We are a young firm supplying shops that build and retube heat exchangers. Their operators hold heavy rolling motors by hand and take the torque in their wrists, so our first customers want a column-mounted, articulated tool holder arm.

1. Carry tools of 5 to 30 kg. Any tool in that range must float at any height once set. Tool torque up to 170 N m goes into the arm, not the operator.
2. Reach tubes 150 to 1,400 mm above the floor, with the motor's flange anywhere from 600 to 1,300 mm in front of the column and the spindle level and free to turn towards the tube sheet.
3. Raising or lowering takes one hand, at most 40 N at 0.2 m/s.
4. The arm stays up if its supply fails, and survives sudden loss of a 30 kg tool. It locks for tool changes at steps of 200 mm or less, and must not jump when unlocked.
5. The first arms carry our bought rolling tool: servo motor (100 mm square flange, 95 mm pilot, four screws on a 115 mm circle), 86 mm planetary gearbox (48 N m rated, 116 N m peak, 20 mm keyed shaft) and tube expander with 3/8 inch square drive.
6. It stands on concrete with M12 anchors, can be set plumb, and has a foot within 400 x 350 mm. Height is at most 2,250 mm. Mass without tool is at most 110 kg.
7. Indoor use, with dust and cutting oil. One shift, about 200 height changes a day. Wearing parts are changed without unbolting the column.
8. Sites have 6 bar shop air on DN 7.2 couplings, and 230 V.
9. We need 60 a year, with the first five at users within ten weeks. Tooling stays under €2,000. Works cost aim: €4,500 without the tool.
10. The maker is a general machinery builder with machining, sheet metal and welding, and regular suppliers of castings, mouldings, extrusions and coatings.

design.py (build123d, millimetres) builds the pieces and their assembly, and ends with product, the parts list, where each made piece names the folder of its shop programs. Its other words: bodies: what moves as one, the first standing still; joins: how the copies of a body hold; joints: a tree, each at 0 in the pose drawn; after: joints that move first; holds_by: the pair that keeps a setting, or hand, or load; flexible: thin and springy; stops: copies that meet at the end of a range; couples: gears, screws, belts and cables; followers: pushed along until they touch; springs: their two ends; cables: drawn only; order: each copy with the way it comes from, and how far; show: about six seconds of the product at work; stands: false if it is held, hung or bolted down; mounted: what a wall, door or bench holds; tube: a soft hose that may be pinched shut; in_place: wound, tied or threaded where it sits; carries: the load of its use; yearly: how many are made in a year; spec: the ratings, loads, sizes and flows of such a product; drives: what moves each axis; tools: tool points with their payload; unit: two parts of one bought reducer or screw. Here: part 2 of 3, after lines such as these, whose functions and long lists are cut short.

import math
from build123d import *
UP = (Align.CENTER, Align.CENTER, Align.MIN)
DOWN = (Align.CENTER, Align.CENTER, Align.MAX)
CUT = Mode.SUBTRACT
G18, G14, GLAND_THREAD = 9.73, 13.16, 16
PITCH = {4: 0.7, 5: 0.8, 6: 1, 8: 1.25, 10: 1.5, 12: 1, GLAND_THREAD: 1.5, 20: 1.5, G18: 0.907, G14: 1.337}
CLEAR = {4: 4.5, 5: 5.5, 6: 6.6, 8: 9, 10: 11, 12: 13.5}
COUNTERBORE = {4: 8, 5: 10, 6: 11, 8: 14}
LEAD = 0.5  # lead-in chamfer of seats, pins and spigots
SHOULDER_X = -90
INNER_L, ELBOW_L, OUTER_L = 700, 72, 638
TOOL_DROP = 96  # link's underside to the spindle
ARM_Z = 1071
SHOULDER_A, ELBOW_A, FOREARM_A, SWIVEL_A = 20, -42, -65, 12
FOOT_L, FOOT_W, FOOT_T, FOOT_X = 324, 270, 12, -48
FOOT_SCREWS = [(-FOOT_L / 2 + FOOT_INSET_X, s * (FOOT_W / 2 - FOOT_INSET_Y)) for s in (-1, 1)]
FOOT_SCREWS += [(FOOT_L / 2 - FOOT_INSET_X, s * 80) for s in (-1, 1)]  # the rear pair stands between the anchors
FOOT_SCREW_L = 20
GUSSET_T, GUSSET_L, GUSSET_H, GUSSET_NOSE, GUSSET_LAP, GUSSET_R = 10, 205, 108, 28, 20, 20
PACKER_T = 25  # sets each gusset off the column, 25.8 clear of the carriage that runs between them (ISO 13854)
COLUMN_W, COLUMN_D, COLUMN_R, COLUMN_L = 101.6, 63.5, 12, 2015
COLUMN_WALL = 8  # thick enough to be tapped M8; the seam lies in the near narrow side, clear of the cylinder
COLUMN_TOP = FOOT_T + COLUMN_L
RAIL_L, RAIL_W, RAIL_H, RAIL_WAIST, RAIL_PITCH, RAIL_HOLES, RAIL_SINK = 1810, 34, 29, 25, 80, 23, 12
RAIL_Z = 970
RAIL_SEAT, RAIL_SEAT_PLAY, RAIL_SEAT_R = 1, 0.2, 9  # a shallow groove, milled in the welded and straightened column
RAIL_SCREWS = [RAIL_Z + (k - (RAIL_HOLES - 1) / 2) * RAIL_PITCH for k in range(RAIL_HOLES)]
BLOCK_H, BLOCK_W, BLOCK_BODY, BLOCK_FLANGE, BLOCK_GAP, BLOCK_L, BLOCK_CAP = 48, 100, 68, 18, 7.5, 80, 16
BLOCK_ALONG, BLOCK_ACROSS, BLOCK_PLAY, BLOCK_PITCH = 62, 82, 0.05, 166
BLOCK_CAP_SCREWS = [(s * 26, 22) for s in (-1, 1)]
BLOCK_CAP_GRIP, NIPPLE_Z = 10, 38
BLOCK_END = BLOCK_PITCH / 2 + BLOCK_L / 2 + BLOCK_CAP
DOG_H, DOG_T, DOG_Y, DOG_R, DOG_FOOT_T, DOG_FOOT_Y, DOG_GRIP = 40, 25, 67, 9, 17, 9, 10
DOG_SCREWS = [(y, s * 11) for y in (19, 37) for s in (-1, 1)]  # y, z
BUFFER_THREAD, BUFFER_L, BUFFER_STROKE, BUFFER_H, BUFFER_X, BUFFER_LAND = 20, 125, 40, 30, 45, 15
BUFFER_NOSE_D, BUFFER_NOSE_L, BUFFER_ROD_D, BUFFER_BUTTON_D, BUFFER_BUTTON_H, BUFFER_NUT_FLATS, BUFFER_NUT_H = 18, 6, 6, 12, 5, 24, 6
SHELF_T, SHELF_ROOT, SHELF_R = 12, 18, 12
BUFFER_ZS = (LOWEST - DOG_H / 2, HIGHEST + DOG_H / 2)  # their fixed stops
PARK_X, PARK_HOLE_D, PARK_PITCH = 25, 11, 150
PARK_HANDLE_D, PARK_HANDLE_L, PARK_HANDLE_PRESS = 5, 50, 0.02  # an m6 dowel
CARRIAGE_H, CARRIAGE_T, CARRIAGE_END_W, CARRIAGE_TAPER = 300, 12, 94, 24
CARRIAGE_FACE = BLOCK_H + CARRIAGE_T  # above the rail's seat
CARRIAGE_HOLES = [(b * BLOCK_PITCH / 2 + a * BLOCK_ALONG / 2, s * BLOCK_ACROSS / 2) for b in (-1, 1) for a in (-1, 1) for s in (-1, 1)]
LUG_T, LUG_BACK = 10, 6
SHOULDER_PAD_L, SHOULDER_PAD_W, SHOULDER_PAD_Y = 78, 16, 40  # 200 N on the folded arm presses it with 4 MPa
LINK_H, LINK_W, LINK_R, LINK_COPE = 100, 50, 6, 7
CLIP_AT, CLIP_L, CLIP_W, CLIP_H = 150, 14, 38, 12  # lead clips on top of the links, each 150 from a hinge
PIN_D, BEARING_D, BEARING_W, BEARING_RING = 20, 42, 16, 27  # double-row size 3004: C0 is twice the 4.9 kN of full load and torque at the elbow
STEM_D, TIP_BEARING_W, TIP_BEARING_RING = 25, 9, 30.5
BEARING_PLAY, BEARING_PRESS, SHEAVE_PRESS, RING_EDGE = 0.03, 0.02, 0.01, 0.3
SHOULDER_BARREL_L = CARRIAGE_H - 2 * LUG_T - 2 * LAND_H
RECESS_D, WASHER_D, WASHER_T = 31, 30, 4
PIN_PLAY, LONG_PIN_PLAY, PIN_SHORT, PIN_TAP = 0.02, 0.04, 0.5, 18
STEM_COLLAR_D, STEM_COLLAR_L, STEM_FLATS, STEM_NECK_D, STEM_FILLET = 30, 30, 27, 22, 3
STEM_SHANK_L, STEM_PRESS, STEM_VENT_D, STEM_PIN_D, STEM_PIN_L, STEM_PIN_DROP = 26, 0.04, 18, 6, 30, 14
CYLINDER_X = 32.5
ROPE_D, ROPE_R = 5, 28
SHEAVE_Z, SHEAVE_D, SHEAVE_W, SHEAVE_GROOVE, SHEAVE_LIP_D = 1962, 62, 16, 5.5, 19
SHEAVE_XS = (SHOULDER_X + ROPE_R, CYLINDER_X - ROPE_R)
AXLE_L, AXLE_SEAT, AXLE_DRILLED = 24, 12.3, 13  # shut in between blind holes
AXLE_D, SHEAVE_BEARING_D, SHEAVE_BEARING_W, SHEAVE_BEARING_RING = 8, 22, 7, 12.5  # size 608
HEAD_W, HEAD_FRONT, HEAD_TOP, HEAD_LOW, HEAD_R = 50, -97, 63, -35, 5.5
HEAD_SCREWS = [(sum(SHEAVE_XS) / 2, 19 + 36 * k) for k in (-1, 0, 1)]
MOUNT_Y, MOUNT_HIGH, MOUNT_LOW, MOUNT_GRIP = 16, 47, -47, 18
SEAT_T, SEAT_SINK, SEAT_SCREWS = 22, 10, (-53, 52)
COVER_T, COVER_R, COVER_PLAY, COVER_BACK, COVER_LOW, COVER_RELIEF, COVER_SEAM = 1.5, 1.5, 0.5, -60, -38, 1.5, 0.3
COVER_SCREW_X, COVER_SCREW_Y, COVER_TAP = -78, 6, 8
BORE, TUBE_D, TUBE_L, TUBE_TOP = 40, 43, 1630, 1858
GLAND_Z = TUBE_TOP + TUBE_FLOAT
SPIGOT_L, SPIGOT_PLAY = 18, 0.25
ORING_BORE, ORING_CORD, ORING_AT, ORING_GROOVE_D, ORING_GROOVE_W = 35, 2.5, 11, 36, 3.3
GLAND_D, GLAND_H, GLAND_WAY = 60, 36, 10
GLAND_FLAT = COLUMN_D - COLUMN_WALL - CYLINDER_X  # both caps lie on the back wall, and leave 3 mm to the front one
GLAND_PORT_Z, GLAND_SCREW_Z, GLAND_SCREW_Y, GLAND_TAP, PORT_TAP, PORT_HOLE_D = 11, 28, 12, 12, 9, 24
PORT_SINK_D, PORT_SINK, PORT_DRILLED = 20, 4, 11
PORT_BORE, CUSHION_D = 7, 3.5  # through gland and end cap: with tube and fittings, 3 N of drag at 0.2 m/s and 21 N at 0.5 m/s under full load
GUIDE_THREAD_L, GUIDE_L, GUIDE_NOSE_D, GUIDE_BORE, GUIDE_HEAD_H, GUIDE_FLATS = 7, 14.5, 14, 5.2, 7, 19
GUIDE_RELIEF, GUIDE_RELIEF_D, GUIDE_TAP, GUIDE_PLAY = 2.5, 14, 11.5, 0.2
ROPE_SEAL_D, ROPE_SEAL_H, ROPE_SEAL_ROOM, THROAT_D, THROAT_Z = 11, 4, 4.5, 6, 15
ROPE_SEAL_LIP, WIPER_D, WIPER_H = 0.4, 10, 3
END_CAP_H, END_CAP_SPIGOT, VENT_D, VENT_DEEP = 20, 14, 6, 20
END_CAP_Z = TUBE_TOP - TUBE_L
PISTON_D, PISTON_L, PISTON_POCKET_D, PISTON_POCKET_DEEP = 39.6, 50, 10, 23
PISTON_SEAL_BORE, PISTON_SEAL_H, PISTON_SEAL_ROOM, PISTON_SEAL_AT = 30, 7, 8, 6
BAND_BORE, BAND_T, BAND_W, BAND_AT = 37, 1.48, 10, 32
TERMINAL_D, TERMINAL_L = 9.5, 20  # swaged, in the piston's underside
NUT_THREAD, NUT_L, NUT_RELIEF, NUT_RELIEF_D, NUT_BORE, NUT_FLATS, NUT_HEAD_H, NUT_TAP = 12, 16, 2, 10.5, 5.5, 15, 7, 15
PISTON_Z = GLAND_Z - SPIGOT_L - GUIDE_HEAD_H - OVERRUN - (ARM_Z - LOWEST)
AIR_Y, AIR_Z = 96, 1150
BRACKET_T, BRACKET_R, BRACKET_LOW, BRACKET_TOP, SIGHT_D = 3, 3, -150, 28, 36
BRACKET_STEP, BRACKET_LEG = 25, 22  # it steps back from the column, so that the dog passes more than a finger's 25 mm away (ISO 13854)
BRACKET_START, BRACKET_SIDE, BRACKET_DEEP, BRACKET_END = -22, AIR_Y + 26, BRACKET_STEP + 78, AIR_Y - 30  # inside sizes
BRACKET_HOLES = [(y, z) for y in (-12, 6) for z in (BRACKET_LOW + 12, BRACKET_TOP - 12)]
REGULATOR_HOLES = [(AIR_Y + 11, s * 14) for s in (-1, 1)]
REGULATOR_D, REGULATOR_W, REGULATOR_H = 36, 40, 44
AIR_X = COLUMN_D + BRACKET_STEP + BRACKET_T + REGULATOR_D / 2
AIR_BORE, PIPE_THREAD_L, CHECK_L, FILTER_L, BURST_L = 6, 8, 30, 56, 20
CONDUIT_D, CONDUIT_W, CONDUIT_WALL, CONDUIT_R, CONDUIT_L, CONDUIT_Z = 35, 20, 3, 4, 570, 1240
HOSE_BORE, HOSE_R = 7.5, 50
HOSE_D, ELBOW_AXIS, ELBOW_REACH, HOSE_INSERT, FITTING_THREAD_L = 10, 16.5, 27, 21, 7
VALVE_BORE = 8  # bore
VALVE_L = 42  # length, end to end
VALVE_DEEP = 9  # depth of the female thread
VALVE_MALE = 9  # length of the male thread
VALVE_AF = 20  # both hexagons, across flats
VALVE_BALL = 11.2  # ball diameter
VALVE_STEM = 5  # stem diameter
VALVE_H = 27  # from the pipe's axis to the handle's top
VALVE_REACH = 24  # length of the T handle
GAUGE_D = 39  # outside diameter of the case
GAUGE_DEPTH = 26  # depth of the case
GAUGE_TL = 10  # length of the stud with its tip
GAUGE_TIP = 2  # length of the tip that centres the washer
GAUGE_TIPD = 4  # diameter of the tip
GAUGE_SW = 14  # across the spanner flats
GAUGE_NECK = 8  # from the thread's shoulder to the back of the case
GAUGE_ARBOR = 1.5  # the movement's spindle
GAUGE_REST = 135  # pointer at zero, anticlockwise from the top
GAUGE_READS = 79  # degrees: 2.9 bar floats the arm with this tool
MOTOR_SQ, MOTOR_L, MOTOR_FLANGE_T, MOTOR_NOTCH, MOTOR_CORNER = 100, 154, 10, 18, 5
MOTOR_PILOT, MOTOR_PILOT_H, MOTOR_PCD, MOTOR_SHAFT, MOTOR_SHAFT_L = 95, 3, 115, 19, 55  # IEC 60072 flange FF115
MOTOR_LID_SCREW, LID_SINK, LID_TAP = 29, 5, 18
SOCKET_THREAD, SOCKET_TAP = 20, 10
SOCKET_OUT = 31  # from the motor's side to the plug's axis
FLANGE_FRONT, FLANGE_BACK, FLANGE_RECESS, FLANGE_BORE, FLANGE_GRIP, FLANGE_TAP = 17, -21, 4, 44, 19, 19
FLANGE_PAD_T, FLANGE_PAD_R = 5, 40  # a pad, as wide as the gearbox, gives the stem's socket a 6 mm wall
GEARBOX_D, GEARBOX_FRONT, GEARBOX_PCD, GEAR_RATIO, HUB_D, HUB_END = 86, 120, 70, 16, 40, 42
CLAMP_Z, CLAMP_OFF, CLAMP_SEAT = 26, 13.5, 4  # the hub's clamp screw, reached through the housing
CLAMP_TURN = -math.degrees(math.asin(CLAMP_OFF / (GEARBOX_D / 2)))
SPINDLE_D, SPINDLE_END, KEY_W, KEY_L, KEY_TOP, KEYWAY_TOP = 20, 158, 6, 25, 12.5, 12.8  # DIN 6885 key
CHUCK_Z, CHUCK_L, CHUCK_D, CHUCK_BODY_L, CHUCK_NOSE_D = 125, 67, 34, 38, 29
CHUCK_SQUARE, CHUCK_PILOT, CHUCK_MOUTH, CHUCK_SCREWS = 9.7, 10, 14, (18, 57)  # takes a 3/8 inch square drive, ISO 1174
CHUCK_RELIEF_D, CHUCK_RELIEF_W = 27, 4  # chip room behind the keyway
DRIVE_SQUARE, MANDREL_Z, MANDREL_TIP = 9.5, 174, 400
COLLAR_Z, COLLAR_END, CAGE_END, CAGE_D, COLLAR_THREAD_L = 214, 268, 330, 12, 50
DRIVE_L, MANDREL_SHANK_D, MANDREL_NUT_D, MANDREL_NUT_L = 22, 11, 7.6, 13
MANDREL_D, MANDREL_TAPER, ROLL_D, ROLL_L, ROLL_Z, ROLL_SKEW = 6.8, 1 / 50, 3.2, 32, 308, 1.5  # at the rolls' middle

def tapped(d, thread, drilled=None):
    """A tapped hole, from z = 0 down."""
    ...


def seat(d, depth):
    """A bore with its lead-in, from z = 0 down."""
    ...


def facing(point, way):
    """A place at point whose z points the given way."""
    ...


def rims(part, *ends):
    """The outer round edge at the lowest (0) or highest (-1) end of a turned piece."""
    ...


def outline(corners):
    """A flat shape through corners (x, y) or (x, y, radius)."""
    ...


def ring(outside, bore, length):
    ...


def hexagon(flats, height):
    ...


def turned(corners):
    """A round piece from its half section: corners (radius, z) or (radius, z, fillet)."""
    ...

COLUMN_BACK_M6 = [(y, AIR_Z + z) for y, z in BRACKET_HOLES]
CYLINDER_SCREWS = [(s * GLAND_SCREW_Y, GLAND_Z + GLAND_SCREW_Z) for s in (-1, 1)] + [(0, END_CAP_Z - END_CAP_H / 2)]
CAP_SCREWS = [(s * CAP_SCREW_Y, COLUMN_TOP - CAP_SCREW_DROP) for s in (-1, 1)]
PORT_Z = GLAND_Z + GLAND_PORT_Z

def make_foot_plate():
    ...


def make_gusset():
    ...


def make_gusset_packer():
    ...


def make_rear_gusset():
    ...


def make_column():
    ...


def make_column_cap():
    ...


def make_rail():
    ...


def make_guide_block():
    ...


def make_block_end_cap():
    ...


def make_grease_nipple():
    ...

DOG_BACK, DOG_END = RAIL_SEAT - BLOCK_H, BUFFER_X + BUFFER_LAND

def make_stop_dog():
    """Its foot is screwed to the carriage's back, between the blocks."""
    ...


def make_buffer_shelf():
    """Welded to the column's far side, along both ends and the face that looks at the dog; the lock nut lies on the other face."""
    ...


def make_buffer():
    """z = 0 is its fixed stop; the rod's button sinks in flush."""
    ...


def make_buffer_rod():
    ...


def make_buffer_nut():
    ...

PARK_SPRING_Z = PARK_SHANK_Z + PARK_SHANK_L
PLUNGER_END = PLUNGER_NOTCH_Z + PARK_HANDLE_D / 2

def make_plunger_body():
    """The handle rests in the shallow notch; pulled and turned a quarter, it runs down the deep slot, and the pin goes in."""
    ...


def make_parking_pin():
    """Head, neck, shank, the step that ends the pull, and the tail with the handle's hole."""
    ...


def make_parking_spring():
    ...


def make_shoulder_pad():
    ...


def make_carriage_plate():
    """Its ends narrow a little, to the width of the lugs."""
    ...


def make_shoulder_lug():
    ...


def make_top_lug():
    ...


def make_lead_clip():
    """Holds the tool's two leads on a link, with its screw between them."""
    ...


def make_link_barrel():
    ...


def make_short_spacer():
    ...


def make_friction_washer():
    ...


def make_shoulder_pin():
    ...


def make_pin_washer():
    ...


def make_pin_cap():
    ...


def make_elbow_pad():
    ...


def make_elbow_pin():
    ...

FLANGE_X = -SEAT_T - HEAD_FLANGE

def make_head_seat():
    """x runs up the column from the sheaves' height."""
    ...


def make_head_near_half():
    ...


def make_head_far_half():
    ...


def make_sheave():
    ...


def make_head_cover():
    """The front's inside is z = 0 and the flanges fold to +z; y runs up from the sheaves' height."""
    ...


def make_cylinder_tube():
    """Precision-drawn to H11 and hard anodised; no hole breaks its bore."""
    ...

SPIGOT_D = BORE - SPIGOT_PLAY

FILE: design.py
def stuffing_box():
    """The thread of a rope guide, and the box of a rope seal under it, from z = 0 down."""
    with BuildPart() as hole:
        add(tapped(GLAND_THREAD, GUIDE_TAP, GUIDE_L))
        with Locations((0, 0, -GUIDE_L)):
            add(seat(ROPE_SEAL_D, ROPE_SEAL_ROOM))
    return hole.part


def make_gland():
    """The cylinder's top cap; z = 0 is its shoulder. The column holds it, and it draws out upward, leaving the tube in place."""
    with BuildPart() as gland:
        Cylinder(GLAND_D / 2, GLAND_H, align=UP)
        Cylinder(SPIGOT_D / 2, SPIGOT_L, align=DOWN)
        chamfer(rims(gland, 0, -1), 2 * LEAD)
        with Locations((GLAND_FLAT, 0)):
            Box(GLAND_FLAT + TUBE_D / 2, 2 * GLAND_D, 4 * GLAND_H, align=(Align.MAX, Align.CENTER, Align.CENTER), mode=Mode.INTERSECT)
        with Locations((0, 0, -ORING_AT - ORING_GROOVE_W / 2)):
            add(ring(BORE, ORING_GROOVE_D, ORING_GROOVE_W), mode=CUT)
        Hole(THROAT_D / 2)
        with Locations((0, 0, THROAT_Z)):
            Cylinder(GLAND_WAY / 2, THROAT_Z + SPIGOT_L, align=DOWN, mode=CUT)
        with Locations((0, 0, GLAND_H)):
            add(stuffing_box(), mode=CUT)
        with Locations(facing((GLAND_FLAT - PORT_SINK, 0, GLAND_PORT_Z), (1, 0, 0))):
            Cylinder(PORT_SINK_D / 2, PORT_SINK, align=UP, mode=CUT)
            add(tapped(G14, PORT_TAP, PORT_DRILLED), mode=CUT)  # G1/4 air port
            Cylinder(PORT_BORE / 2, GLAND_FLAT - PORT_SINK, align=DOWN, mode=CUT)
        with Locations(*[facing((GLAND_FLAT, s * GLAND_SCREW_Y, GLAND_SCREW_Z), (1, 0, 0)) for s in (-1, 1)]):
            add(tapped(6, GLAND_TAP), mode=CUT)
    return gland.part


def make_rope_guide():
    """Screws into gland and piston, over the rope seal, and centres the rope; the gland's also holds the wiper."""
    with BuildPart() as guide:
        Cylinder(GLAND_THREAD / 2, GUIDE_RELIEF + GUIDE_THREAD_L, align=DOWN)
        chamfer(rims(guide, 0), (GLAND_THREAD - GUIDE_NOSE_D) / 2)
        with Locations((0, 0, -GUIDE_RELIEF)):
            add(ring(2 * GLAND_THREAD, GUIDE_RELIEF_D, GUIDE_RELIEF), mode=CUT)
        Cylinder(GUIDE_NOSE_D / 2, GUIDE_L - GUIDE_PLAY, align=DOWN)
        add(hexagon(GUIDE_FLATS, GUIDE_HEAD_H))
        Hole(GUIDE_BORE / 2)
        with Locations((0, 0, GUIDE_HEAD_H)):
            add(seat(WIPER_D, WIPER_H), mode=CUT)
    return guide.part


def make_end_cap():
    """Bonded into the tube's lower end; the air under the piston passes its hole, which lets the hand move freely and slows a runaway. z = 0 is the shoulder."""
    with BuildPart() as cap:
        Cylinder(GLAND_FLAT, END_CAP_H, align=UP)
        Cylinder(SPIGOT_D / 2, END_CAP_SPIGOT, align=DOWN)
        chamfer(rims(cap, 0, -1), 2 * LEAD)
        with Locations((-TUBE_D / 2, 0)):
            Box(TUBE_D, TUBE_D, END_CAP_H, align=(Align.MAX, Align.CENTER, Align.MIN), mode=CUT)
        Hole(CUSHION_D / 2)
        with Locations((0, 0, -END_CAP_SPIGOT)):
            Cylinder(VENT_D / 2, VENT_DEEP, align=UP, mode=CUT)
        with Locations((0, 0, END_CAP_H)):
            add(tapped(G18, PORT_TAP, PORT_DRILLED), mode=CUT)  # G1/8 for the silencer
        with Locations(facing((GLAND_FLAT, 0, END_CAP_H / 2), (1, 0, 0))):
            add(tapped(6, GLAND_TAP), mode=CUT)
    return cap.part


def make_piston():
    """The rope passes a seal in its crown and ends in a pocket that is open to the vented room below."""
    with BuildPart() as piston:
        Cylinder(PISTON_D / 2, PISTON_L, align=DOWN)
        chamfer(rims(piston, 0, -1), 2 * LEAD)
        for at, bore, width in ((PISTON_SEAL_AT, PISTON_SEAL_BORE, PISTON_SEAL_ROOM), (BAND_AT, BAND_BORE, BAND_W)):
            with Locations((0, 0, -at - width)):
                add(ring(BORE, bore, width), mode=CUT)
        add(stuffing_box(), mode=CUT)
        with Locations(facing((0, 0, -PISTON_L), (0, 0, -1))):
            Hole(GUIDE_BORE / 2)
            add(seat(PISTON_POCKET_D, PISTON_POCKET_DEEP), mode=CUT)
    return piston.part


def u_cup(bore, outside, h, proud=0):
    """A lip seal: heel at z = 0, lips toward the pressure, which spreads them. Before it is fitted they stand proud."""
    r, w = bore / 2, (outside - bore) / 2
    lip = proud / w
    section = [(0.5, 0.55), (0.3, 1), (0.12, 1), (-lip, 0.82), (0.05, 0.4), (0.05, 0), (0.95, 0), (0.95, 0.4), (1 + lip, 0.82), (0.88, 1), (0.7, 1)]
    return turned([(r + a * w, b * h) for a, b in section])


def make_piston_seal():
    return u_cup(PISTON_SEAL_BORE, BORE, PISTON_SEAL_H)


def make_rope_seal():
    return u_cup(ROPE_D, ROPE_SEAL_D, ROPE_SEAL_H, ROPE_SEAL_LIP)


def make_rope_wiper():
    r = ROPE_D / 2
    return turned([(r + 1, 0), (WIPER_D / 2, 0), (WIPER_D / 2, WIPER_H), (r + 1.2, WIPER_H), (r + 0.3, WIPER_H + 1), (r, WIPER_H + 1)])


def make_guide_band():
    with BuildPart() as band:
        add(ring(BAND_BORE + 2 * BAND_T, BAND_BORE, BAND_W - 0.2))
        with Locations((BAND_BORE / 2, 0)):
            Box(4 * BAND_T, 1.5, 2 * BAND_W, mode=CUT)
    return band.part


def make_o_ring():
    with BuildPart() as seal:
        Torus((ORING_BORE + ORING_CORD) / 2, ORING_CORD / 2)
    return seal.part


def make_rope_terminal():
    """The swaged stop, whose face is z = 0, with the length of coated rope that lies in the piston."""
    with BuildPart() as terminal:
        Cylinder(TERMINAL_D / 2, TERMINAL_L, align=DOWN)
        chamfer(rims(terminal, 0, -1), LEAD)
        Cylinder(ROPE_D / 2, PISTON_L - PISTON_POCKET_DEEP + GUIDE_HEAD_H, align=UP)
    return terminal.part


def make_silencer():
    with BuildPart() as silencer:
        Cylinder(G18 / 2, 6, align=DOWN)
        add(hexagon(13, 4))
        Cone(5.5, 4, 18, align=UP)
        with Locations((0, 0, 15)):
            Cylinder(VENT_D / 2, 21, align=DOWN, mode=CUT)
        with Locations(facing((0, 0, 10), (1, 0, 0))):
            Hole(2)
    return silencer.part


# ---------------------------------------------------------------- air set

def make_air_bracket():
    """Stepped back from the column and folded round the air set; x runs across the column, y up from the regulator's middle."""
    t, inner, outer, leg, step = BRACKET_T, BRACKET_R, BRACKET_R + BRACKET_T, BRACKET_LEG, BRACKET_STEP
    with BuildPart() as bracket:
        with BuildSketch(Plane.XZ.offset(-BRACKET_LOW)):
            add(outline([(BRACKET_START, 0), (leg + t, 0, outer), (leg + t, step, inner), (BRACKET_SIDE + t, step, outer), (BRACKET_SIDE + t, BRACKET_DEEP + t, outer),
                         (BRACKET_END, BRACKET_DEEP + t), (BRACKET_END, BRACKET_DEEP), (BRACKET_SIDE, BRACKET_DEEP, inner), (BRACKET_SIDE, step + t, inner),
                         (leg, step + t, outer), (leg, t, inner), (BRACKET_START, t)]))
        extrude(amount=BRACKET_TOP - BRACKET_LOW, dir=(0, 1, 0))
        for holes, screw, face in ((BRACKET_HOLES, 6, t), (REGULATOR_HOLES, 4, step + t)):
            with Locations(*[(x, y, face) for x, y in holes]):
                Hole(CLEAR[screw] / 2, t)
        with Locations((AIR_Y, 0, BRACKET_DEEP + t)):
            Hole(SIGHT_D / 2, t)  # the gauge is read through it
    return bracket.part


def make_hose_conduit():
    with BuildPart() as conduit:
        with BuildSketch():
            RectangleRounded(CONDUIT_D, CONDUIT_W, CONDUIT_R)
            RectangleRounded(CONDUIT_D - 2 * CONDUIT_WALL, CONDUIT_W - 2 * CONDUIT_WALL, CONDUIT_R - CONDUIT_WALL, mode=CUT)
        extrude(amount=CONDUIT_L)
    return conduit.part


REGULATOR_PORTS = [(G14, (0, 0, s * REGULATOR_H / 2), (0, 0, s), 10) for s in (-1, 1)] + [(G18, (REGULATOR_D / 2, 0, 0), (1, 0, 0), 11)]
REGULATOR_PORTS += [(4, (-REGULATOR_D / 2, y - AIR_Y, z), (-1, 0, 0), 8) for y, z in REGULATOR_HOLES]
BONNET_L = 24


def make_regulator():
    """The air goes in below and out above."""
    with BuildPart() as regulator:
        Box(REGULATOR_D, REGULATOR_W, REGULATOR_H)
        chamfer(regulator.edges().filter_by(Axis.Y), 2)
        with Locations(facing((0, -REGULATOR_W / 2, 0), (0, -1, 0))):
            Cone(17, 11, BONNET_L, align=UP)
        Hole(AIR_BORE / 2)
        with Locations(facing((REGULATOR_D / 2, 0, 0), (1, 0, 0))):
            Hole(1, REGULATOR_D / 2)
        for d, at, way, depth in REGULATOR_PORTS:
            with Locations(facing(at, way)):
                Hole(d / 2, depth)
    return regulator.part


def make_regulator_knob():
    with BuildPart() as knob:
        Cylinder(13, 16, align=UP)
        fillet(rims(knob, -1), 2)
        with PolarLocations(14, 10):
            Hole(2)
    return knob.part


def in_line_unit(d, length):
    """G1/4 male above z = 0, G1/4 female at its lower end."""
    with BuildPart() as unit:
        Cylinder(d / 2, length, align=DOWN)
        Cylinder(G14 / 2, PIPE_THREAD_L, align=UP)
        with Locations((0, 0, -8)):
            add(hexagon(d, 8))
        Hole(AIR_BORE / 2)
        with Locations((0, 0, -length)):
            Cylinder(G14 / 2, VALVE_MALE + 1, align=UP, mode=CUT)
    return unit.part


def make_check_valve():
    return in_line_unit(17, CHECK_L)


def make_air_filter():
    return in_line_unit(24, FILTER_L)


def make_valve_body():
    with BuildPart() as body:
        with BuildSketch(Plane.YZ.offset(VALVE_MALE - VALVE_L / 2)):
            Circle(VALVE_AF / 2 - 0.5)
        extrude(amount=VALVE_L - VALVE_MALE - 1)
        with BuildSketch(Plane.YZ.offset(VALVE_L / 2)):
            RegularPolygon(VALVE_AF / 2, 6, major_radius=False)
        extrude(amount=-VALVE_DEEP - 2)
        with BuildSketch(Plane.YZ.offset(VALVE_MALE - VALVE_L / 2)):  # a second hexagon, to screw the male end in
            RegularPolygon(VALVE_AF / 2, 6, major_radius=False)
        extrude(amount=5)
        with BuildSketch(Plane.YZ.offset(-VALVE_L / 2)):
            Circle(G14 / 2)
        extrude(amount=VALVE_MALE + 1)
        chamfer(body.edges().group_by(Axis.X)[0], 0.06 * G14)
        Cylinder(VALVE_STEM / 2 + 2.5, 0.62 * VALVE_H, align=(Align.CENTER, Align.CENTER, Align.MIN))  # the stem's neck
        with Locations(Rotation(0, 90, 0)):
            Cylinder(VALVE_BORE / 2, VALVE_L, mode=Mode.SUBTRACT)
        with Locations(Location(((VALVE_L - VALVE_DEEP) / 2, 0, 0), (0, 90, 0))):
            Cylinder(G14 / 2, VALVE_DEEP, mode=Mode.SUBTRACT)
        Sphere(VALVE_BALL / 2 + 0.15, mode=Mode.SUBTRACT)
        Cylinder(VALVE_STEM / 2 + 0.1, VALVE_H, align=(Align.CENTER, Align.CENTER, Align.MIN), mode=Mode.SUBTRACT)
    return body.part


def make_valve_handle():
    low = 0.62 * VALVE_H + 0.3
    with BuildPart() as handle:
        Sphere(VALVE_BALL / 2)
        Cylinder(VALVE_STEM / 2, low + 1, align=(Align.CENTER, Align.CENTER, Align.MIN))
        with Locations(Rotation(0, 90, 0)):
            Cylinder(VALVE_BORE / 2, VALVE_L, mode=Mode.SUBTRACT)
        with BuildSketch(Plane.XY.offset(low)):
            Circle(VALVE_STEM / 2 + 2.5)
            SlotOverall(VALVE_REACH, 5.5)
        extrude(amount=VALVE_H - low)
        fillet(handle.faces().sort_by(Axis.Z)[-1].edges(), 0.8)
        with Locations((0, 0, VALVE_H)):  # the screw that holds it on the stem
            Cylinder(2.2, 2.4, mode=Mode.SUBTRACT)
            with Locations((0, 0, -0.7)):
                Cylinder(2, 1.2)
                Box(2.6, 0.6, 1.4, mode=Mode.SUBTRACT)
    return handle.part


def make_gauge_stem():
    down, up = (Align.CENTER, Align.CENTER, Align.MAX), (Align.CENTER, Align.CENTER, Align.MIN)
    with BuildPart() as stem:
        Box(GAUGE_SW, GAUGE_SW, GAUGE_NECK, align=up)  # the spanner flats
        Cylinder(G18 / 2, GAUGE_TL - GAUGE_TIP, align=down)
        chamfer(stem.edges().group_by(Axis.Z)[0], PITCH[G18] / 2)
        Cylinder(GAUGE_TIPD / 2, GAUGE_TL, align=down)
        Cylinder(GAUGE_TIPD / 4, GAUGE_TL + 2, align=down, mode=Mode.SUBTRACT)
    return stem.part


def make_gauge_case():
    up = (Align.CENTER, Align.CENTER, Align.MIN)
    with BuildPart() as case:
        with Locations((0, 0, GAUGE_NECK)):
            Cylinder(GAUGE_D / 2 - 1, GAUGE_DEPTH, align=up)
        fillet(case.edges().group_by(Axis.Z)[0], 2)
        with Locations((0, 0, GAUGE_NECK + GAUGE_DEPTH - 6)):
            Cylinder(GAUGE_D / 2, 6, align=up)  # the ring that holds the window
        fillet(case.edges().group_by(Axis.Z)[-1], 0.9)
        with Locations((0, 0, GAUGE_NECK + GAUGE_DEPTH - 5)):
            Cylinder(GAUGE_D / 2 - 2.5, 5, align=up, mode=Mode.SUBTRACT)
            Cylinder(GAUGE_ARBOR / 2, 2, align=up)
    return case.part


def make_gauge_dial():
    with BuildPart() as dial:
        with BuildSketch(Plane.XY.offset(GAUGE_NECK + GAUGE_DEPTH - 5)):
            Circle(GAUGE_D / 2 - 2.5)
            Circle(GAUGE_ARBOR, mode=CUT)
            with PolarLocations(GAUGE_D * 0.385, 51, -45, 270, endpoint=True):
                Rectangle(GAUGE_D * 0.03, GAUGE_D * 0.005, mode=Mode.SUBTRACT)
            with PolarLocations(GAUGE_D * 0.37, 11, -45, 270, endpoint=True):
                Rectangle(GAUGE_D * 0.06, GAUGE_D * 0.012, mode=Mode.SUBTRACT)
        extrude(amount=0.5)
    return dial.part


def make_gauge_pointer():
    with BuildPart() as pointer:
        with BuildSketch(Plane.XY.offset(GAUGE_NECK + GAUGE_DEPTH - 4.3)):
            Circle(GAUGE_D * 0.05)
            with Locations(Location((0, 0, 0), (0, 0, GAUGE_REST))):
                Polygon((-GAUGE_D * 0.025, -GAUGE_D * 0.13), (GAUGE_D * 0.025, -GAUGE_D * 0.13), (GAUGE_D * 0.004, GAUGE_D * 0.36), (-GAUGE_D * 0.004, GAUGE_D * 0.36), align=None)
            Circle(GAUGE_ARBOR / 2 + 0.03, mode=CUT)
        extrude(amount=0.5)
    return pointer.part


def make_coupling_plug():
    """European 7.2 mm profile, for the shop's air hose."""
    with BuildPart() as plug:
        Cylinder(G14 / 2, PIPE_THREAD_L, align=DOWN)
        add(hexagon(17, 5))
        Cylinder(6, 19, align=UP)
        Cylinder(5, 25, align=UP)
        with Locations((0, 0, 15)):
            Torus(6.8, 2, mode=CUT)
        Hole(7.2 / 2)
    return plug.part


def make_hose_burst_valve():
    with BuildPart() as valve:
        Cylinder(G14 / 2, FITTING_THREAD_L, align=DOWN)
        add(hexagon(17, BURST_L))
        with Locations((0, 0, BURST_L)):
            CounterBoreHole(PORT_BORE / 2, G14 / 2, PORT_TAP)
    return valve.part


def push_in_elbow():
    with BuildPart() as fitting:
        Cylinder(G14 / 2, FITTING_THREAD_L, align=DOWN)
        add(hexagon(16, 5.5))
        Cylinder(7.5, ELBOW_AXIS + 9.5, align=UP)
        with Locations(facing((0, 0, ELBOW_AXIS), (1, 0, 0))):
            Cylinder(9, ELBOW_REACH - 3, align=UP)
            Cylinder(7, ELBOW_REACH, align=UP)
        with Locations((0, 0, ELBOW_AXIS + 4)):
            Cylinder(HOSE_BORE / 2, ELBOW_AXIS + 4 + FITTING_THREAD_L, align=DOWN, mode=CUT)
        with Locations(facing((ELBOW_REACH, 0, ELBOW_AXIS), (1, 0, 0))):
            CounterBoreHole(PORT_BORE / 2, HOSE_D / 2, HOSE_INSERT, ELBOW_REACH)
    return fitting.part


def make_elbow_fitting():
    return push_in_elbow()


def make_outlet_elbow():
    return push_in_elbow()


# The tube leaves the regulator level, toward the conduit, and rises in it
HOSE_X, HOSE_Z = COLUMN_D - COLUMN_WALL - PORT_SINK + BURST_L + ELBOW_AXIS, AIR_Z + REGULATOR_H / 2 + ELBOW_AXIS
HOSE_TURN = math.degrees(math.atan2(-AIR_Y, HOSE_X - AIR_X))
HOSE_RUN = math.hypot(AIR_Y, HOSE_X - AIR_X) - ELBOW_REACH + HOSE_INSERT
HOSE_RISE = PORT_Z - ELBOW_REACH + HOSE_INSERT - HOSE_Z


def make_air_tube():
    with BuildPart() as tube:
        with BuildLine():
            FilletPolyline((0, 0, 0), (HOSE_RUN, 0, 0), (HOSE_RUN, 0, HOSE_RISE), radius=HOSE_R)
        with BuildSketch(Plane.YZ):
            Circle(HOSE_D / 2)
            Circle(HOSE_BORE / 2, mode=CUT)
        sweep()
    return tube.part


# ---------------------------------------------------------------- rolling tool

def on_diagonals(pcd):
    a = pcd / 2 / math.sqrt(2)
    return [(a, a), (-a, a), (-a, -a), (a, -a)]


MOTOR_END = FLANGE_BACK - MOTOR_L
LID_SCREWS = [(a * MOTOR_LID_SCREW, b * MOTOR_LID_SCREW) for a in (-1, 1) for b in (-1, 1)]
SOCKETS = [(-12, MOTOR_SQ / 2, MOTOR_END + z) for z in (16, 62)]
FLANGE_PAD_L, FLANGE_PAD_X = (MOTOR_SQ + GEARBOX_D) / 2, (MOTOR_SQ - GEARBOX_D) / 4
CLAMP = Rot(0, 0, CLAMP_TURN) * facing((CLAMP_OFF, -CLAMP_SEAT, CLAMP_Z), (0, -1, 0))


def make_tool_flange():
    """Joins motor and gearbox, and takes the stem."""
    with BuildPart() as flange:
        with BuildSketch(Plane.XY.offset(FLANGE_BACK)):
            RectangleRounded(MOTOR_SQ, MOTOR_SQ, MOTOR_CORNER)
        extrude(amount=FLANGE_FRONT - FLANGE_PAD_T - FLANGE_BACK)
        with BuildSketch(Plane.XY.offset(FLANGE_FRONT)):
            with Locations((FLANGE_PAD_X, 0)):
                RectangleRounded(FLANGE_PAD_L, GEARBOX_D, FLANGE_PAD_R)
        extrude(amount=-FLANGE_PAD_T)
        with Locations((0, 0, FLANGE_FRONT)):
            add(seat(FLANGE_BORE, FLANGE_FRONT - FLANGE_BACK), mode=CUT)
        with Locations(facing((0, 0, FLANGE_BACK), (0, 0, -1))):
            add(seat(MOTOR_PILOT, FLANGE_RECESS), mode=CUT)
            with Locations(*on_diagonals(MOTOR_PCD)):
                add(tapped(8, FLANGE_TAP), mode=CUT)
            with Locations(*on_diagonals(GEARBOX_PCD)):
                CounterBoreHole(CLEAR[6] / 2, COUNTERBORE[6] / 2, FLANGE_FRONT - FLANGE_BACK - FLANGE_GRIP)
        with Locations(facing((MOTOR_SQ / 2, 0, 0), (1, 0, 0))):
            add(seat(STEM_NECK_D, STEM_SHANK_L), mode=CUT)
            Hole(STEM_VENT_D / 2, MOTOR_SQ / 2)
        with Locations((MOTOR_SQ / 2 - STEM_PIN_DROP, 0)):
            Hole(STEM_PIN_D / 2)
    return flange.part


def make_servo_motor():
    with BuildPart() as motor:
        with BuildSketch(Plane.XY.offset(FLANGE_BACK)) as case:
            Rectangle(MOTOR_SQ, MOTOR_SQ)
            with GridLocations(MOTOR_SQ, MOTOR_SQ, 2, 2):
                RectangleRounded(2 * MOTOR_NOTCH, 2 * MOTOR_NOTCH, 8, mode=CUT)
            fillet([v for v in case.vertices() if max(abs(v.X), abs(v.Y)) == MOTOR_SQ / 2], 3)
        extrude(amount=-MOTOR_L)
        chamfer(motor.edges().group_by(Axis.Z)[0], 1.5)
        for z in (12, 44):  # seams of the lid and the encoder housing
            with BuildSketch(Plane.XY.offset(MOTOR_END + z)):
                Rectangle(2 * MOTOR_SQ, 2 * MOTOR_SQ)
                Rectangle(MOTOR_SQ - 1.2, MOTOR_SQ - 1.2, mode=CUT)
            extrude(amount=0.8, mode=CUT)
        with BuildSketch(Plane.XY.offset(FLANGE_BACK)):
            RectangleRounded(MOTOR_SQ, MOTOR_SQ, MOTOR_CORNER)
            with Locations(*on_diagonals(MOTOR_PCD)):
                Circle(CLEAR[8] / 2, mode=CUT)
        extrude(amount=-MOTOR_FLANGE_T)
        with Locations((0, 0, FLANGE_BACK)):
            Cylinder((MOTOR_PILOT - 0.04) / 2, MOTOR_PILOT_H, align=UP)
            Cylinder((MOTOR_SHAFT + 0.1) / 2, 4 * MOTOR_SHAFT_L, mode=CUT)
        with Locations(*[(x, y, MOTOR_END) for x, y in LID_SCREWS]):
            Cylinder(4.5, LID_SINK, align=UP, mode=CUT)
            Cylinder(4 / 2, LID_SINK + LID_TAP, align=UP, mode=CUT)  # M4
        with Locations(*[facing(at, (0, 1, 0)) for at in SOCKETS]):
            Hole(SOCKET_THREAD / 2, SOCKET_TAP)
    return motor.part


def make_motor_socket():
    """Angled M23 socket; it stands out along z and opens toward -x. For work near the floor it is turned to open aft."""
    with BuildPart() as socket:
        Box(26, 26, 4, align=UP)
        Cylinder(9.5, SOCKET_OUT, align=UP)
        Cylinder(SOCKET_THREAD / 2, SOCKET_TAP - 3, align=DOWN)
        with Locations(facing((12, 0, SOCKET_OUT), (-1, 0, 0))):
            Cylinder(10, 42, align=UP)
        with Locations(facing((-40, 0, SOCKET_OUT), (1, 0, 0))):
            Cylinder(13.5, 13, align=UP)
            Cylinder(9.5, 9, align=UP, mode=CUT)
        chamfer(socket.faces().sort_by(Axis.X)[0].outer_wire().edges(), 1)
    return socket.part


def make_motor_shaft():
    with BuildPart() as shaft:
        with Locations((0, 0, FLANGE_BACK + MOTOR_SHAFT_L)):
            Cylinder(MOTOR_SHAFT / 2, 3 * MOTOR_SHAFT_L - 0.1, align=DOWN)
        chamfer(rims(shaft, -1), 2 * LEAD)
    return shaft.part


def make_gearbox():
    with BuildPart() as gearbox:
        with Locations((0, 0, FLANGE_FRONT)):
            Cylinder(GEARBOX_D / 2, GEARBOX_FRONT - FLANGE_FRONT, align=UP)
            chamfer(rims(gearbox, -1), 2)
            Cylinder((FLANGE_BORE - 0.04) / 2, 4, align=DOWN)
        with Locations((0, 0, GEARBOX_FRONT)):
            Cylinder(30, 3, align=UP)
        with Locations(CLAMP):
            Cylinder(COUNTERBORE[5] / 2, GEARBOX_D, align=UP, mode=CUT)
        Hole((SPINDLE_D + 0.1) / 2)
        Cylinder((HUB_D + 0.1) / 2, 2 * HUB_END + 0.2, mode=CUT)
        with Locations(*[(x, y, FLANGE_FRONT) for x, y in on_diagonals(GEARBOX_PCD)]):
            Cylinder(6 / 2, 14, align=UP, mode=CUT)  # M6
    return gearbox.part


def make_gearbox_hub():
    with BuildPart() as hub:
        Cylinder(HUB_D / 2, HUB_END, align=UP)
        Cylinder(MOTOR_SHAFT / 2, FLANGE_BACK + MOTOR_SHAFT_L + 1, align=UP, mode=CUT)
        Box(HUB_D, 1.5, HUB_END, rotation=(0, 0, CLAMP_TURN), align=(Align.MIN, Align.CENTER, Align.MIN), mode=CUT)
        with Locations(CLAMP):
            Cylinder(COUNTERBORE[5] / 2, HUB_D, align=UP, mode=CUT)
            Cylinder(CLEAR[5] / 2, CLAMP_SEAT, align=DOWN, mode=CUT)
            Cylinder(5 / 2, HUB_D, align=DOWN, mode=CUT)  # M5
    return hub.part


def make_gearbox_shaft():
    with BuildPart() as shaft:
        with Locations((0, 0, SPINDLE_END)):
            Cylinder((SPINDLE_D - PIN_PLAY) / 2, SPINDLE_END - HUB_END - 0.5, align=DOWN)
        chamfer(rims(shaft, -1), 2 * LEAD)
        with BuildSketch(Plane.YZ):
            with Locations((0, SPINDLE_END - 5 - KEY_L / 2)):
                SlotOverall(KEY_L, KEY_W - 0.03, rotation=90)
        extrude(amount=KEY_TOP)
    return shaft.part


CHUCK_DEEP = SPINDLE_END - CHUCK_Z


def make_chuck():
    with BuildPart() as chuck:
        Cylinder(CHUCK_D / 2, CHUCK_BODY_L, align=UP)
        Cylinder(CHUCK_NOSE_D / 2, CHUCK_L, align=UP)
        chamfer(rims(chuck, 0, -1), 2 * LEAD)
        with Locations((0, 0, CHUCK_L)):
            CounterSinkHole(CHUCK_PILOT / 2, CHUCK_MOUTH / 2, counter_sink_angle=90)
        with Locations(facing((0, 0, 0), (0, 0, -1))):
            add(seat(SPINDLE_D, CHUCK_DEEP), mode=CUT)
        with Locations((0, 0, CHUCK_DEEP)):
            Cylinder(CHUCK_RELIEF_D / 2, CHUCK_RELIEF_W, align=DOWN, mode=CUT)
            Box(CHUCK_SQUARE, CHUCK_SQUARE, CHUCK_L, align=UP, mode=CUT)
        Box(KEYWAY_TOP, KEY_W, CHUCK_DEEP - CHUCK_RELIEF_W, align=(Align.MIN, Align.CENTER, Align.MIN), mode=CUT)
        with Locations(*[facing((0, 0, z), (0, 1, 0)) for z in CHUCK_SCREWS]):
            Cylinder(6 / 2, CHUCK_D, align=UP, mode=CUT)  # M6 set screws
    return chuck.part


def mandrel_radius(z):
    return (MANDREL_D - (z - ROLL_Z) * MANDREL_TAPER) / 2

def make_expander_mandrel():
    """Tapered from its shoulder to the nut that keeps the cage on."""
    shank_r, nut_r, nut_z = MANDREL_SHANK_D / 2, MANDREL_NUT_D / 2, MANDREL_TIP - MANDREL_NUT_L
    with BuildPart() as mandrel:
        with Locations((0, 0, MANDREL_Z)):
            Box(DRIVE_SQUARE, DRIVE_SQUARE, DRIVE_L, align=UP)
        chamfer(mandrel.edges().filter_by(Axis.Z), 0.8)
        chamfer(mandrel.edges().group_by(Axis.Z)[0], 0.8)
        add(turned([(0, MANDREL_Z + DRIVE_L), (shank_r, MANDREL_Z + DRIVE_L), (shank_r, COLLAR_Z), (mandrel_radius(COLLAR_Z), COLLAR_Z), (mandrel_radius(nut_z), nut_z),
                    (nut_r, nut_z), (nut_r, MANDREL_TIP - 3), (2, MANDREL_TIP), (0, MANDREL_TIP)]))
    return mandrel.part


# The rolls lean with the mandrel's taper, and are skewed, so that turning it draws it in
ROLL_LEAN = math.degrees(MANDREL_TAPER / 4)
ROLLS = [Rot(0, 0, a) * Pos((MANDREL_D + ROLL_D) / 2, 0, ROLL_Z) * Rot(ROLL_SKEW, -ROLL_LEAN, 0) for a in (0, 120, 240)]


def make_expander_cage():
    slot, outside, play = ROLL_D + 0.25, CAGE_D / 2, 0.03
    with BuildPart() as cage:
        add(turned([(mandrel_radius(COLLAR_Z) + play, COLLAR_Z), (outside, COLLAR_Z), (outside, CAGE_END - 1.5), (outside - 1.5, CAGE_END),
                    (mandrel_radius(CAGE_END) + play, CAGE_END)]))
        with BuildSketch(*[Plane(at) for at in ROLLS]):  # the rolls rise in slots, whose lips keep them in
            SlotCenterPoint((-ROLL_D / 4, 0), (0, 0), slot)
        extrude(amount=ROLL_L / 2 + 0.05, both=True, mode=CUT)
    return cage.part


def make_expander_roll():
    """Tapered against the mandrel, so that the three roll a parallel bore."""
    grown = ROLL_L * MANDREL_TAPER / 8
    with BuildPart() as roll:
        Cone(ROLL_D / 2 - grown, ROLL_D / 2 + grown, ROLL_L)
        fillet(rims(roll, 0, -1), 0.8)
    return roll.part


def make_expander_collar():
    with BuildPart() as collar:
        with BuildSketch(Plane.XZ):
            with BuildLine():
                Polyline(*[(r, COLLAR_Z + z) for r, z in [(CAGE_D / 2, 0), (14, 0), (17, 3), (17, 20), (15.5, 21), (15.5, 23), (16.5, 24), (16.5, 38), (12, 42)]],
                         (12, COLLAR_END - 2), (10, COLLAR_END), (CAGE_D / 2, COLLAR_END), close=True)
            make_face()
        revolve(axis=Axis.Z)
    return collar.part


# ---------------------------------------------------------------- standard parts

def shank(d, length):
    with BuildPart() as rod:
        Cylinder(d / 2, length, align=DOWN)
        chamfer(rims(rod, 0), min(0.6, 0.12 * d))
    return rod.part


def make_cap_screw(d, length):
    head, key = {4: (7, 3), 5: (8.5, 4), 6: (10, 5), 8: (13, 6)}[d]
    with BuildPart() as screw:
        Cylinder(head / 2, d, align=UP)
        chamfer(rims(screw, -1), d / 12)
        add(shank(d, length))
        with Locations((0, 0, 0.45 * d)):
            add(hexagon(key, d), mode=CUT)
    return screw.part


def make_button_screw(d, length):
    head, high, key = {4: (7.6, 2.2, 2.5), 5: (9.5, 2.75, 3), 6: (10.5, 3.3, 4), 10: (17.5, 5.5, 6)}[d]
    with BuildPart() as screw:
        with BuildSketch(Plane.XZ):
            with BuildLine():
                Polyline((0.2 * head, high), (0, high), (0, 0), (head / 2, 0), (head / 2, 0.15 * high))
                ThreePointArc((head / 2, 0.15 * high), (0.38 * head, 0.68 * high), (0.2 * head, high))
            make_face()
        revolve(axis=Axis.Z)
        add(shank(d, length))
        with Locations((0, 0, 0.4 * high)):
            add(hexagon(key, high), mode=CUT)
    return screw.part


def make_countersunk_screw(d, length):
    with BuildPart() as screw:
        Cone(d / 2, 1.12 * d, 0.62 * d, align=DOWN)
        add(shank(d, length))
        with Locations((0, 0, -0.44 * d)):
            add(hexagon(4, d), mode=CUT)
    return screw.part


def make_set_screw(d, length):
    with BuildPart() as screw:
        add(shank(d, length))
        with Locations((0, 0, -d / 2)):
            add(hexagon(d / 2, d), mode=CUT)
    return screw.part


def make_dowel(d, length):
    with BuildPart() as dowel:
        Cylinder(d / 2, length, align=UP)
        chamfer(rims(dowel, 0, -1), d / 10)
    return dowel.part


def make_spring_pin():
    with BuildPart() as pin:
        Cylinder(STEM_PIN_D / 2, STEM_PIN_L, align=DOWN)
        chamfer(rims(pin, 0, -1), 0.6)
        Hole(0.3 * STEM_PIN_D)
        Box(STEM_PIN_D, 0.7, STEM_PIN_L, align=(Align.MIN, Align.CENTER, Align.MAX), mode=CUT)
    return pin.part


def make_bearing_inner(bore, inner_ring, width):
    with BuildPart() as inner:
        add(ring(inner_ring, bore, width))
        chamfer(inner.edges().filter_by(GeomType.CIRCLE).group_by(SortBy.RADIUS)[0], RING_EDGE)
        with Locations((0, 0, width / 4)):
            add(ring(inner_ring + width / 2, inner_ring, width / 2))
    return inner.part


def make_bearing_outer(inner_ring, outside, width, race=True):
    """The outer ring, with its two seals set back from the faces."""
    with BuildPart() as outer:
        add(ring(outside, inner_ring + BEARING_PLAY, width))
        chamfer(rims(outer, 0, -1), RING_EDGE)
        with Locations((0, 0, 0), (0, 0, width)):
            Cylinder(0.42 * outside, 0.6, mode=CUT)
        if race:
            with Locations((0, 0, width / 2)):
                Cylinder((inner_ring + width / 2 + BEARING_PLAY) / 2, width / 2 + BEARING_PLAY, mode=CUT)
    return outer.part


# ---------------------------------------------------------------- places

FLIP = Rot(180, 0, 0)
FRONT = Plane((0, 0, 0), x_dir=(0, 0, 1), z_dir=(-1, 0, 0)).location  # on the column's face: x up, z toward the arm
SIDE = Rot(90, 0, 0)  # y up, z toward -y
CARRIAGE = Pos(RAIL_SEAT, 0, ARM_Z) * FRONT
PLUNGER = Plane((PARK_X, DOG_Y + DOG_T / 2, ARM_Z), x_dir=(0, 0, 1), z_dir=(0, 1, 0)).location
BUFFERS = [Pos(BUFFER_X, DOG_Y, z) * way for z, way in zip(BUFFER_ZS, (Location(), FLIP))]
SHOULDER = Pos(SHOULDER_X, 0, ARM_Z)
INNER = SHOULDER * Rot(0, 0, SHOULDER_A)
ELBOW_IN = INNER * Pos(-INNER_L, 0, 0) * Rot(0, 0, ELBOW_A)
ELBOW = ELBOW_IN * Pos(-ELBOW_L / 2, 0, 0)
ELBOW_OUT = ELBOW_IN * Pos(-ELBOW_L, 0, 0)
OUTER = ELBOW_OUT * Rot(0, 0, FOREARM_A)
SWIVEL = OUTER * Pos(-OUTER_L, 0, 0) * Rot(0, 0, SWIVEL_A)
TOOL = SWIVEL * Pos(0, 0, -LINK_H / 2 - TOOL_DROP) * Rot(0, -90, 0)
CLIPS = [at * Pos(-x, 0, LINK_H / 2) for at, length in ((INNER, INNER_L), (OUTER, OUTER_L)) for x in (CLIP_AT, length - CLIP_AT)]
HEAD = Pos(0, 0, SHEAVE_Z) * SIDE
GLAND = Pos(CYLINDER_X, 0, GLAND_Z)
END_CAP = Pos(CYLINDER_X, 0, END_CAP_Z) * FLIP
PISTON = Pos(CYLINDER_X, 0, PISTON_Z)
PORT = Pos(COLUMN_D - COLUMN_WALL - PORT_SINK, 0, PORT_Z) * Rot(0, 90, 0)
AIR = Pos(AIR_X, AIR_Y, AIR_Z)
OUTLET = AIR * Pos(0, 0, REGULATOR_H / 2) * Rot(0, 0, HOSE_TURN)
GAUGE_PORT = AIR * Pos(REGULATOR_D / 2, 0, 0) * Plane.YZ.location
CHECK_Z = AIR_Z - REGULATOR_H / 2
VALVE_Z = CHECK_Z - CHECK_L - FILTER_L + VALVE_MALE - VALVE_L / 2
VALVE_PLACE = Pos(AIR_X, AIR_Y, VALVE_Z) * Rot(0, 0, -90) * Rot(0, 90, 0)
FORKED = [(SHOULDER, SHOULDER_BARREL_L), (ELBOW_IN, LINK_H), (ELBOW_OUT, LINK_H)]
BEARINGS = [at * Pos(0, 0, z) for at, length in FORKED for z in (-length / 2, length / 2 - BEARING_W)]
TIP_BEARINGS = [SWIVEL * Pos(0, 0, z) for z in (-LINK_H / 2, LINK_H / 2 - TIP_BEARING_W)]
ROPE_END = SHOULDER * Pos(0, 0, CARRIAGE_H / 2 - NUT_L)
SHEAVE_BEARINGS = [HEAD * Pos(x, 0, z) for x in SHEAVE_XS for z in (-SHEAVE_BEARING_W, 0)]
BLOCK_XS = (-BLOCK_PITCH / 2, BLOCK_PITCH / 2)
BLOCK_CAPS = [CARRIAGE * Pos(x, 0, 0) * Rot(0, 0, a) * Pos((BLOCK_L + BLOCK_CAP) / 2, 0, 0) for x in BLOCK_XS for a in (180, 0)]
FORE, AFT = (-1, 0, 0), (1, 0, 0)

if __name__ == "__main__":
    gusset, buffer, guide_block, block_end_cap, grease_nipple = make_gusset(), make_buffer(), make_guide_block(), make_block_end_cap(), make_grease_nipple()
    packer, shelf, link_barrel, short_spacer, friction_washer = make_gusset_packer(), make_buffer_shelf(), make_link_barrel(), make_short_spacer(), make_friction_washer()
    pin_washer, pin_cap, elbow_pin, elbow_pad, sheave = make_pin_washer(), make_pin_cap(), make_elbow_pin(), make_elbow_pad(), make_sheave()
    bearing_inner, bearing_outer = make_bearing_inner(PIN_D, BEARING_RING, BEARING_W), make_bearing_outer(BEARING_RING, BEARING_D, BEARING_W)
    tip_inner, tip_outer = make_bearing_inner(STEM_D, TIP_BEARING_RING, TIP_BEARING_W), make_bearing_outer(TIP_BEARING_RING, BEARING_D, TIP_BEARING_W)
    sheave_inner = ring(SHEAVE_BEARING_RING, AXLE_D, SHEAVE_BEARING_W)
    sheave_outer = make_bearing_outer(SHEAVE_BEARING_RING, SHEAVE_BEARING_D, SHEAVE_BEARING_W, race=False)
    axle, shoulder_pad, socket, roll = make_dowel(AXLE_D, AXLE_L), make_shoulder_pad(), make_motor_socket(), make_expander_roll()
    buffer_rod, buffer_nut, rope_seal, rope_guide = make_buffer_rod(), make_buffer_nut(), make_rope_seal(), make_rope_guide()
    cap_m8x25, cap_m8x20, cap_m6x30, cap_m4x16 = make_cap_screw(8, 25), make_cap_screw(8, 20), make_cap_screw(6, 30), make_cap_screw(4, 16)
    button_m10x25, button_m6x16, button_m6x10 = make_button_screw(10, 25), make_button_screw(6, 16), make_button_screw(6, 10)
    button_m5x40, button_m5x16, button_m4x8 = make_button_screw(5, 40), make_button_screw(5, 16), make_button_screw(4, 8)
    sunk_m6x20, set_m6x6 = make_countersunk_screw(6, 20), make_set_screw(6, 6)
    lead_clip, button_m4x16 = make_lead_clip(), make_button_screw(4, 16)

    assembly = Compound(children=[
        Pos(FOOT_X, 0, 0) * make_foot_plate(),  # Foot plate-1
        *[Pos(FOOT_X + x, y, FOOT_SCREW_L) * cap_m8x20 for x, y in FOOT_SCREWS],  # Levelling screw
        Location() * make_column(),  # Column-1
        *[Pos(0, y, FOOT_T) * SIDE * packer for y in (-COLUMN_W / 2, COLUMN_W / 2 + PACKER_T)],  # Gusset packer
        *[Pos(0, y, FOOT_T) * SIDE * gusset for y in (-COLUMN_W / 2 - PACKER_T, COLUMN_W / 2 + PACKER_T + GUSSET_T)],  # Gusset
        Pos(COLUMN_D, GUSSET_T / 2, FOOT_T) * SIDE * make_rear_gusset(),  # Rear gusset-1
        Pos(COLUMN_D / 2, 0, COLUMN_TOP) * make_column_cap(),  # Column cap-1
        *[facing((COLUMN_D, y, z), AFT) * button_m5x16 for y, z in CAP_SCREWS],  # Column cap screw
        Pos(RAIL_SEAT, 0, RAIL_Z) * FRONT * make_rail(),  # Rail-1
        *[facing((RAIL_SEAT + RAIL_SINK - RAIL_H, 0, z), FORE) * cap_m8x25 for z in RAIL_SCREWS],  # Rail screw
        *[Pos(0, 0, z) * shelf for z in (BUFFER_ZS[0] - BUFFER_H - SHELF_T, BUFFER_ZS[1] + BUFFER_H)],  # Buffer shelf
        *[at * buffer for at in BUFFERS],  # Buffer
        *[at * buffer_rod for at in BUFFERS],  # Buffer rod
        *[at * Pos(0, 0, -BUFFER_H - SHELF_T - BUFFER_NUT_H) * buffer_nut for at in BUFFERS],  # Buffer nut

        Pos(0, 0, SHEAVE_Z) * FRONT * make_head_seat(),  # Head seat-1
        *[facing((SEAT_SINK - SEAT_T, 0, SHEAVE_Z + z), FORE) * cap_m8x20 for z in SEAT_SCREWS],  # Seat screw
        HEAD * make_head_near_half(),  # Head near half-1
        HEAD * make_head_far_half(),  # Head far half-1
        *[HEAD * Pos(x, y, HEAD_W / 2) * button_m5x40 for x, y in HEAD_SCREWS],  # Head side screw
        *[facing((-SEAT_T - MOUNT_GRIP, s * MOUNT_Y, SHEAVE_Z + MOUNT_HIGH), FORE) * cap_m6x30 for s in (-1, 1)],  # Head top screw
        *[facing((FLANGE_X, s * MOUNT_Y, SHEAVE_Z + MOUNT_LOW), FORE) * button_m6x16 for s in (-1, 1)],  # Head foot screw
        *[HEAD * Pos(x, 0, 0) * sheave for x in SHEAVE_XS],  # Sheave
        *[HEAD * Pos(x, 0, -AXLE_L / 2) * axle for x in SHEAVE_XS],  # Sheave axle
        *[at * sheave_inner for at in SHEAVE_BEARINGS],  # Sheave bearing inner
        *[at * sheave_outer for at in SHEAVE_BEARINGS],  # Sheave bearing outer
        Plane((HEAD_FRONT - COVER_PLAY, 0, SHEAVE_Z), x_dir=(0, 1, 0), z_dir=AFT).location * make_head_cover(),  # Head cover-1
        *[Pos(COVER_SCREW_X, s * COVER_SCREW_Y, SHEAVE_Z + HEAD_TOP + COVER_T) * button_m4x8 for s in (-1, 1)],  # Cover screw

        Pos(CYLINDER_X, 0, TUBE_TOP) * make_cylinder_tube(),  # Cylinder tube-1
        GLAND * make_gland(),  # Gland-1
        GLAND * Pos(0, 0, -ORING_AT) * make_o_ring(),  # Gland O-ring-1
        GLAND * Pos(0, 0, GLAND_H - GUIDE_L + GUIDE_PLAY) * FLIP * rope_seal,  # Rope seal-1
        GLAND * Pos(0, 0, GLAND_H) * rope_guide,  # Rope guide-1
        GLAND * Pos(0, 0, GLAND_H + GUIDE_HEAD_H - WIPER_H) * make_rope_wiper(),  # Rope wiper-1
        END_CAP * make_end_cap(),  # End cap-1
        END_CAP * Pos(0, 0, END_CAP_H) * make_silencer(),  # Silencer-1
        *[facing((COLUMN_D, y, z), AFT) * button_m6x16 for y, z in CYLINDER_SCREWS],  # Cylinder screw
        PISTON * make_piston(),  # Piston-1
        PISTON * Pos(0, 0, -PISTON_SEAL_AT - PISTON_SEAL_ROOM) * make_piston_seal(),  # Piston seal-1
        PISTON * Pos(0, 0, -BAND_AT - BAND_W + 0.1) * make_guide_band(),  # Guide band-1
        PISTON * Pos(0, 0, PISTON_POCKET_DEEP - PISTON_L) * make_rope_terminal(),  # Rope terminal-1
        PISTON * Pos(0, 0, -GUIDE_L - ROPE_SEAL_ROOM) * rope_seal,  # Rope seal-2
        PISTON * rope_guide,  # Rope guide-2

        Pos(COLUMN_D, 0, AIR_Z) * Plane.YZ.location * make_air_bracket(),  # Air bracket-1
        *[facing((COLUMN_D + BRACKET_T, y, z), AFT) * button_m6x10 for y, z in COLUMN_BACK_M6],  # Bracket screw
        AIR * make_regulator(),  # Regulator-1
        AIR * facing((0, -REGULATOR_W / 2 - BONNET_L, 0), (0, -1, 0)) * make_regulator_knob(),  # Regulator knob-1
        *[facing((COLUMN_D + BRACKET_STEP, y, AIR_Z + z), FORE) * button_m4x8 for y, z in REGULATOR_HOLES],  # Regulator screw
        GAUGE_PORT * make_gauge_case(),  # Gauge case-1
        GAUGE_PORT * make_gauge_stem(),  # Gauge stem-1
        GAUGE_PORT * make_gauge_dial(),  # Gauge dial-1
        GAUGE_PORT * Rot(0, 0, -GAUGE_READS) * make_gauge_pointer(),  # Gauge pointer-1
        Pos(AIR_X, AIR_Y, CHECK_Z) * make_check_valve(),  # Check valve-1
        Pos(AIR_X, AIR_Y, CHECK_Z - CHECK_L) * make_air_filter(),  # Air filter-1
        VALVE_PLACE * make_valve_body(),  # Shut-off valve-1
        VALVE_PLACE * make_valve_handle(),  # Valve handle-1
        Pos(AIR_X, AIR_Y, VALVE_Z - VALVE_L / 2) * FLIP * make_coupling_plug(),  # Coupling plug-1
        OUTLET * make_outlet_elbow(),  # Outlet elbow-1
        PORT * make_hose_burst_valve(),  # Hose-burst valve-1
        PORT * Pos(0, 0, BURST_L) * make_elbow_fitting(),  # Elbow fitting-1
        Pos(COLUMN_D + CONDUIT_D / 2, 0, CONDUIT_Z) * make_hose_conduit(),  # Hose conduit-1
        OUTLET * Pos(ELBOW_REACH - HOSE_INSERT, 0, ELBOW_AXIS) * make_air_tube(),  # Air tube-1

        *[CARRIAGE * Pos(x, 0, 0) * guide_block for x in BLOCK_XS],  # Guide block
        *[at * block_end_cap for at in BLOCK_CAPS],  # Block end cap
        *[at * facing((BLOCK_CAP_GRIP - BLOCK_CAP / 2, y, z), AFT) * cap_m4x16 for at in BLOCK_CAPS for y, z in BLOCK_CAP_SCREWS],  # Block cap screw
        *[CARRIAGE * Pos(s * (BLOCK_PITCH - BLOCK_END), 0, NIPPLE_Z) * Rot(0, -90 * s, 180) * grease_nipple for s in (-1, 1)],  # Grease nipple
        CARRIAGE * Pos(0, 0, BLOCK_H) * make_carriage_plate(),  # Carriage plate-1
        *[CARRIAGE * Pos(x, y, CARRIAGE_FACE) * button_m10x25 for x, y in CARRIAGE_HOLES],  # Carriage screw
        Pos(0, 0, ARM_Z) * make_stop_dog(),  # Stop dog-1
        *[facing((DOG_BACK + DOG_GRIP, y, ARM_Z + z), AFT) * cap_m8x20 for y, z in DOG_SCREWS],  # Dog screw
        PLUNGER * make_plunger_body(),  # Plunger body-1
        PLUNGER * make_parking_pin(),  # Parking pin-1
        PLUNGER * Pos(0, 0, PARK_SPRING_Z) * make_parking_spring(),  # Parking spring-1
        PLUNGER * facing((-PARK_HANDLE_L / 2, 0, PLUNGER_END), AFT) * make_dowel(PARK_HANDLE_D, PARK_HANDLE_L),  # Parking handle-1
        SHOULDER * FLIP * Pos(0, 0, CARRIAGE_H / 2 - LUG_T) * make_shoulder_lug(),  # Shoulder lug-1
        SHOULDER * Pos(0, 0, CARRIAGE_H / 2 - LUG_T) * make_top_lug(),  # Top lug-1
        *[CARRIAGE * Pos(0, s * SHOULDER_PAD_Y, CARRIAGE_FACE) * shoulder_pad for s in (-1, 1)],  # Shoulder pad
        SHOULDER * Pos(0, 0, CARRIAGE_H / 2 - WASHER_T) * make_shoulder_pin(),  # Shoulder pin-1
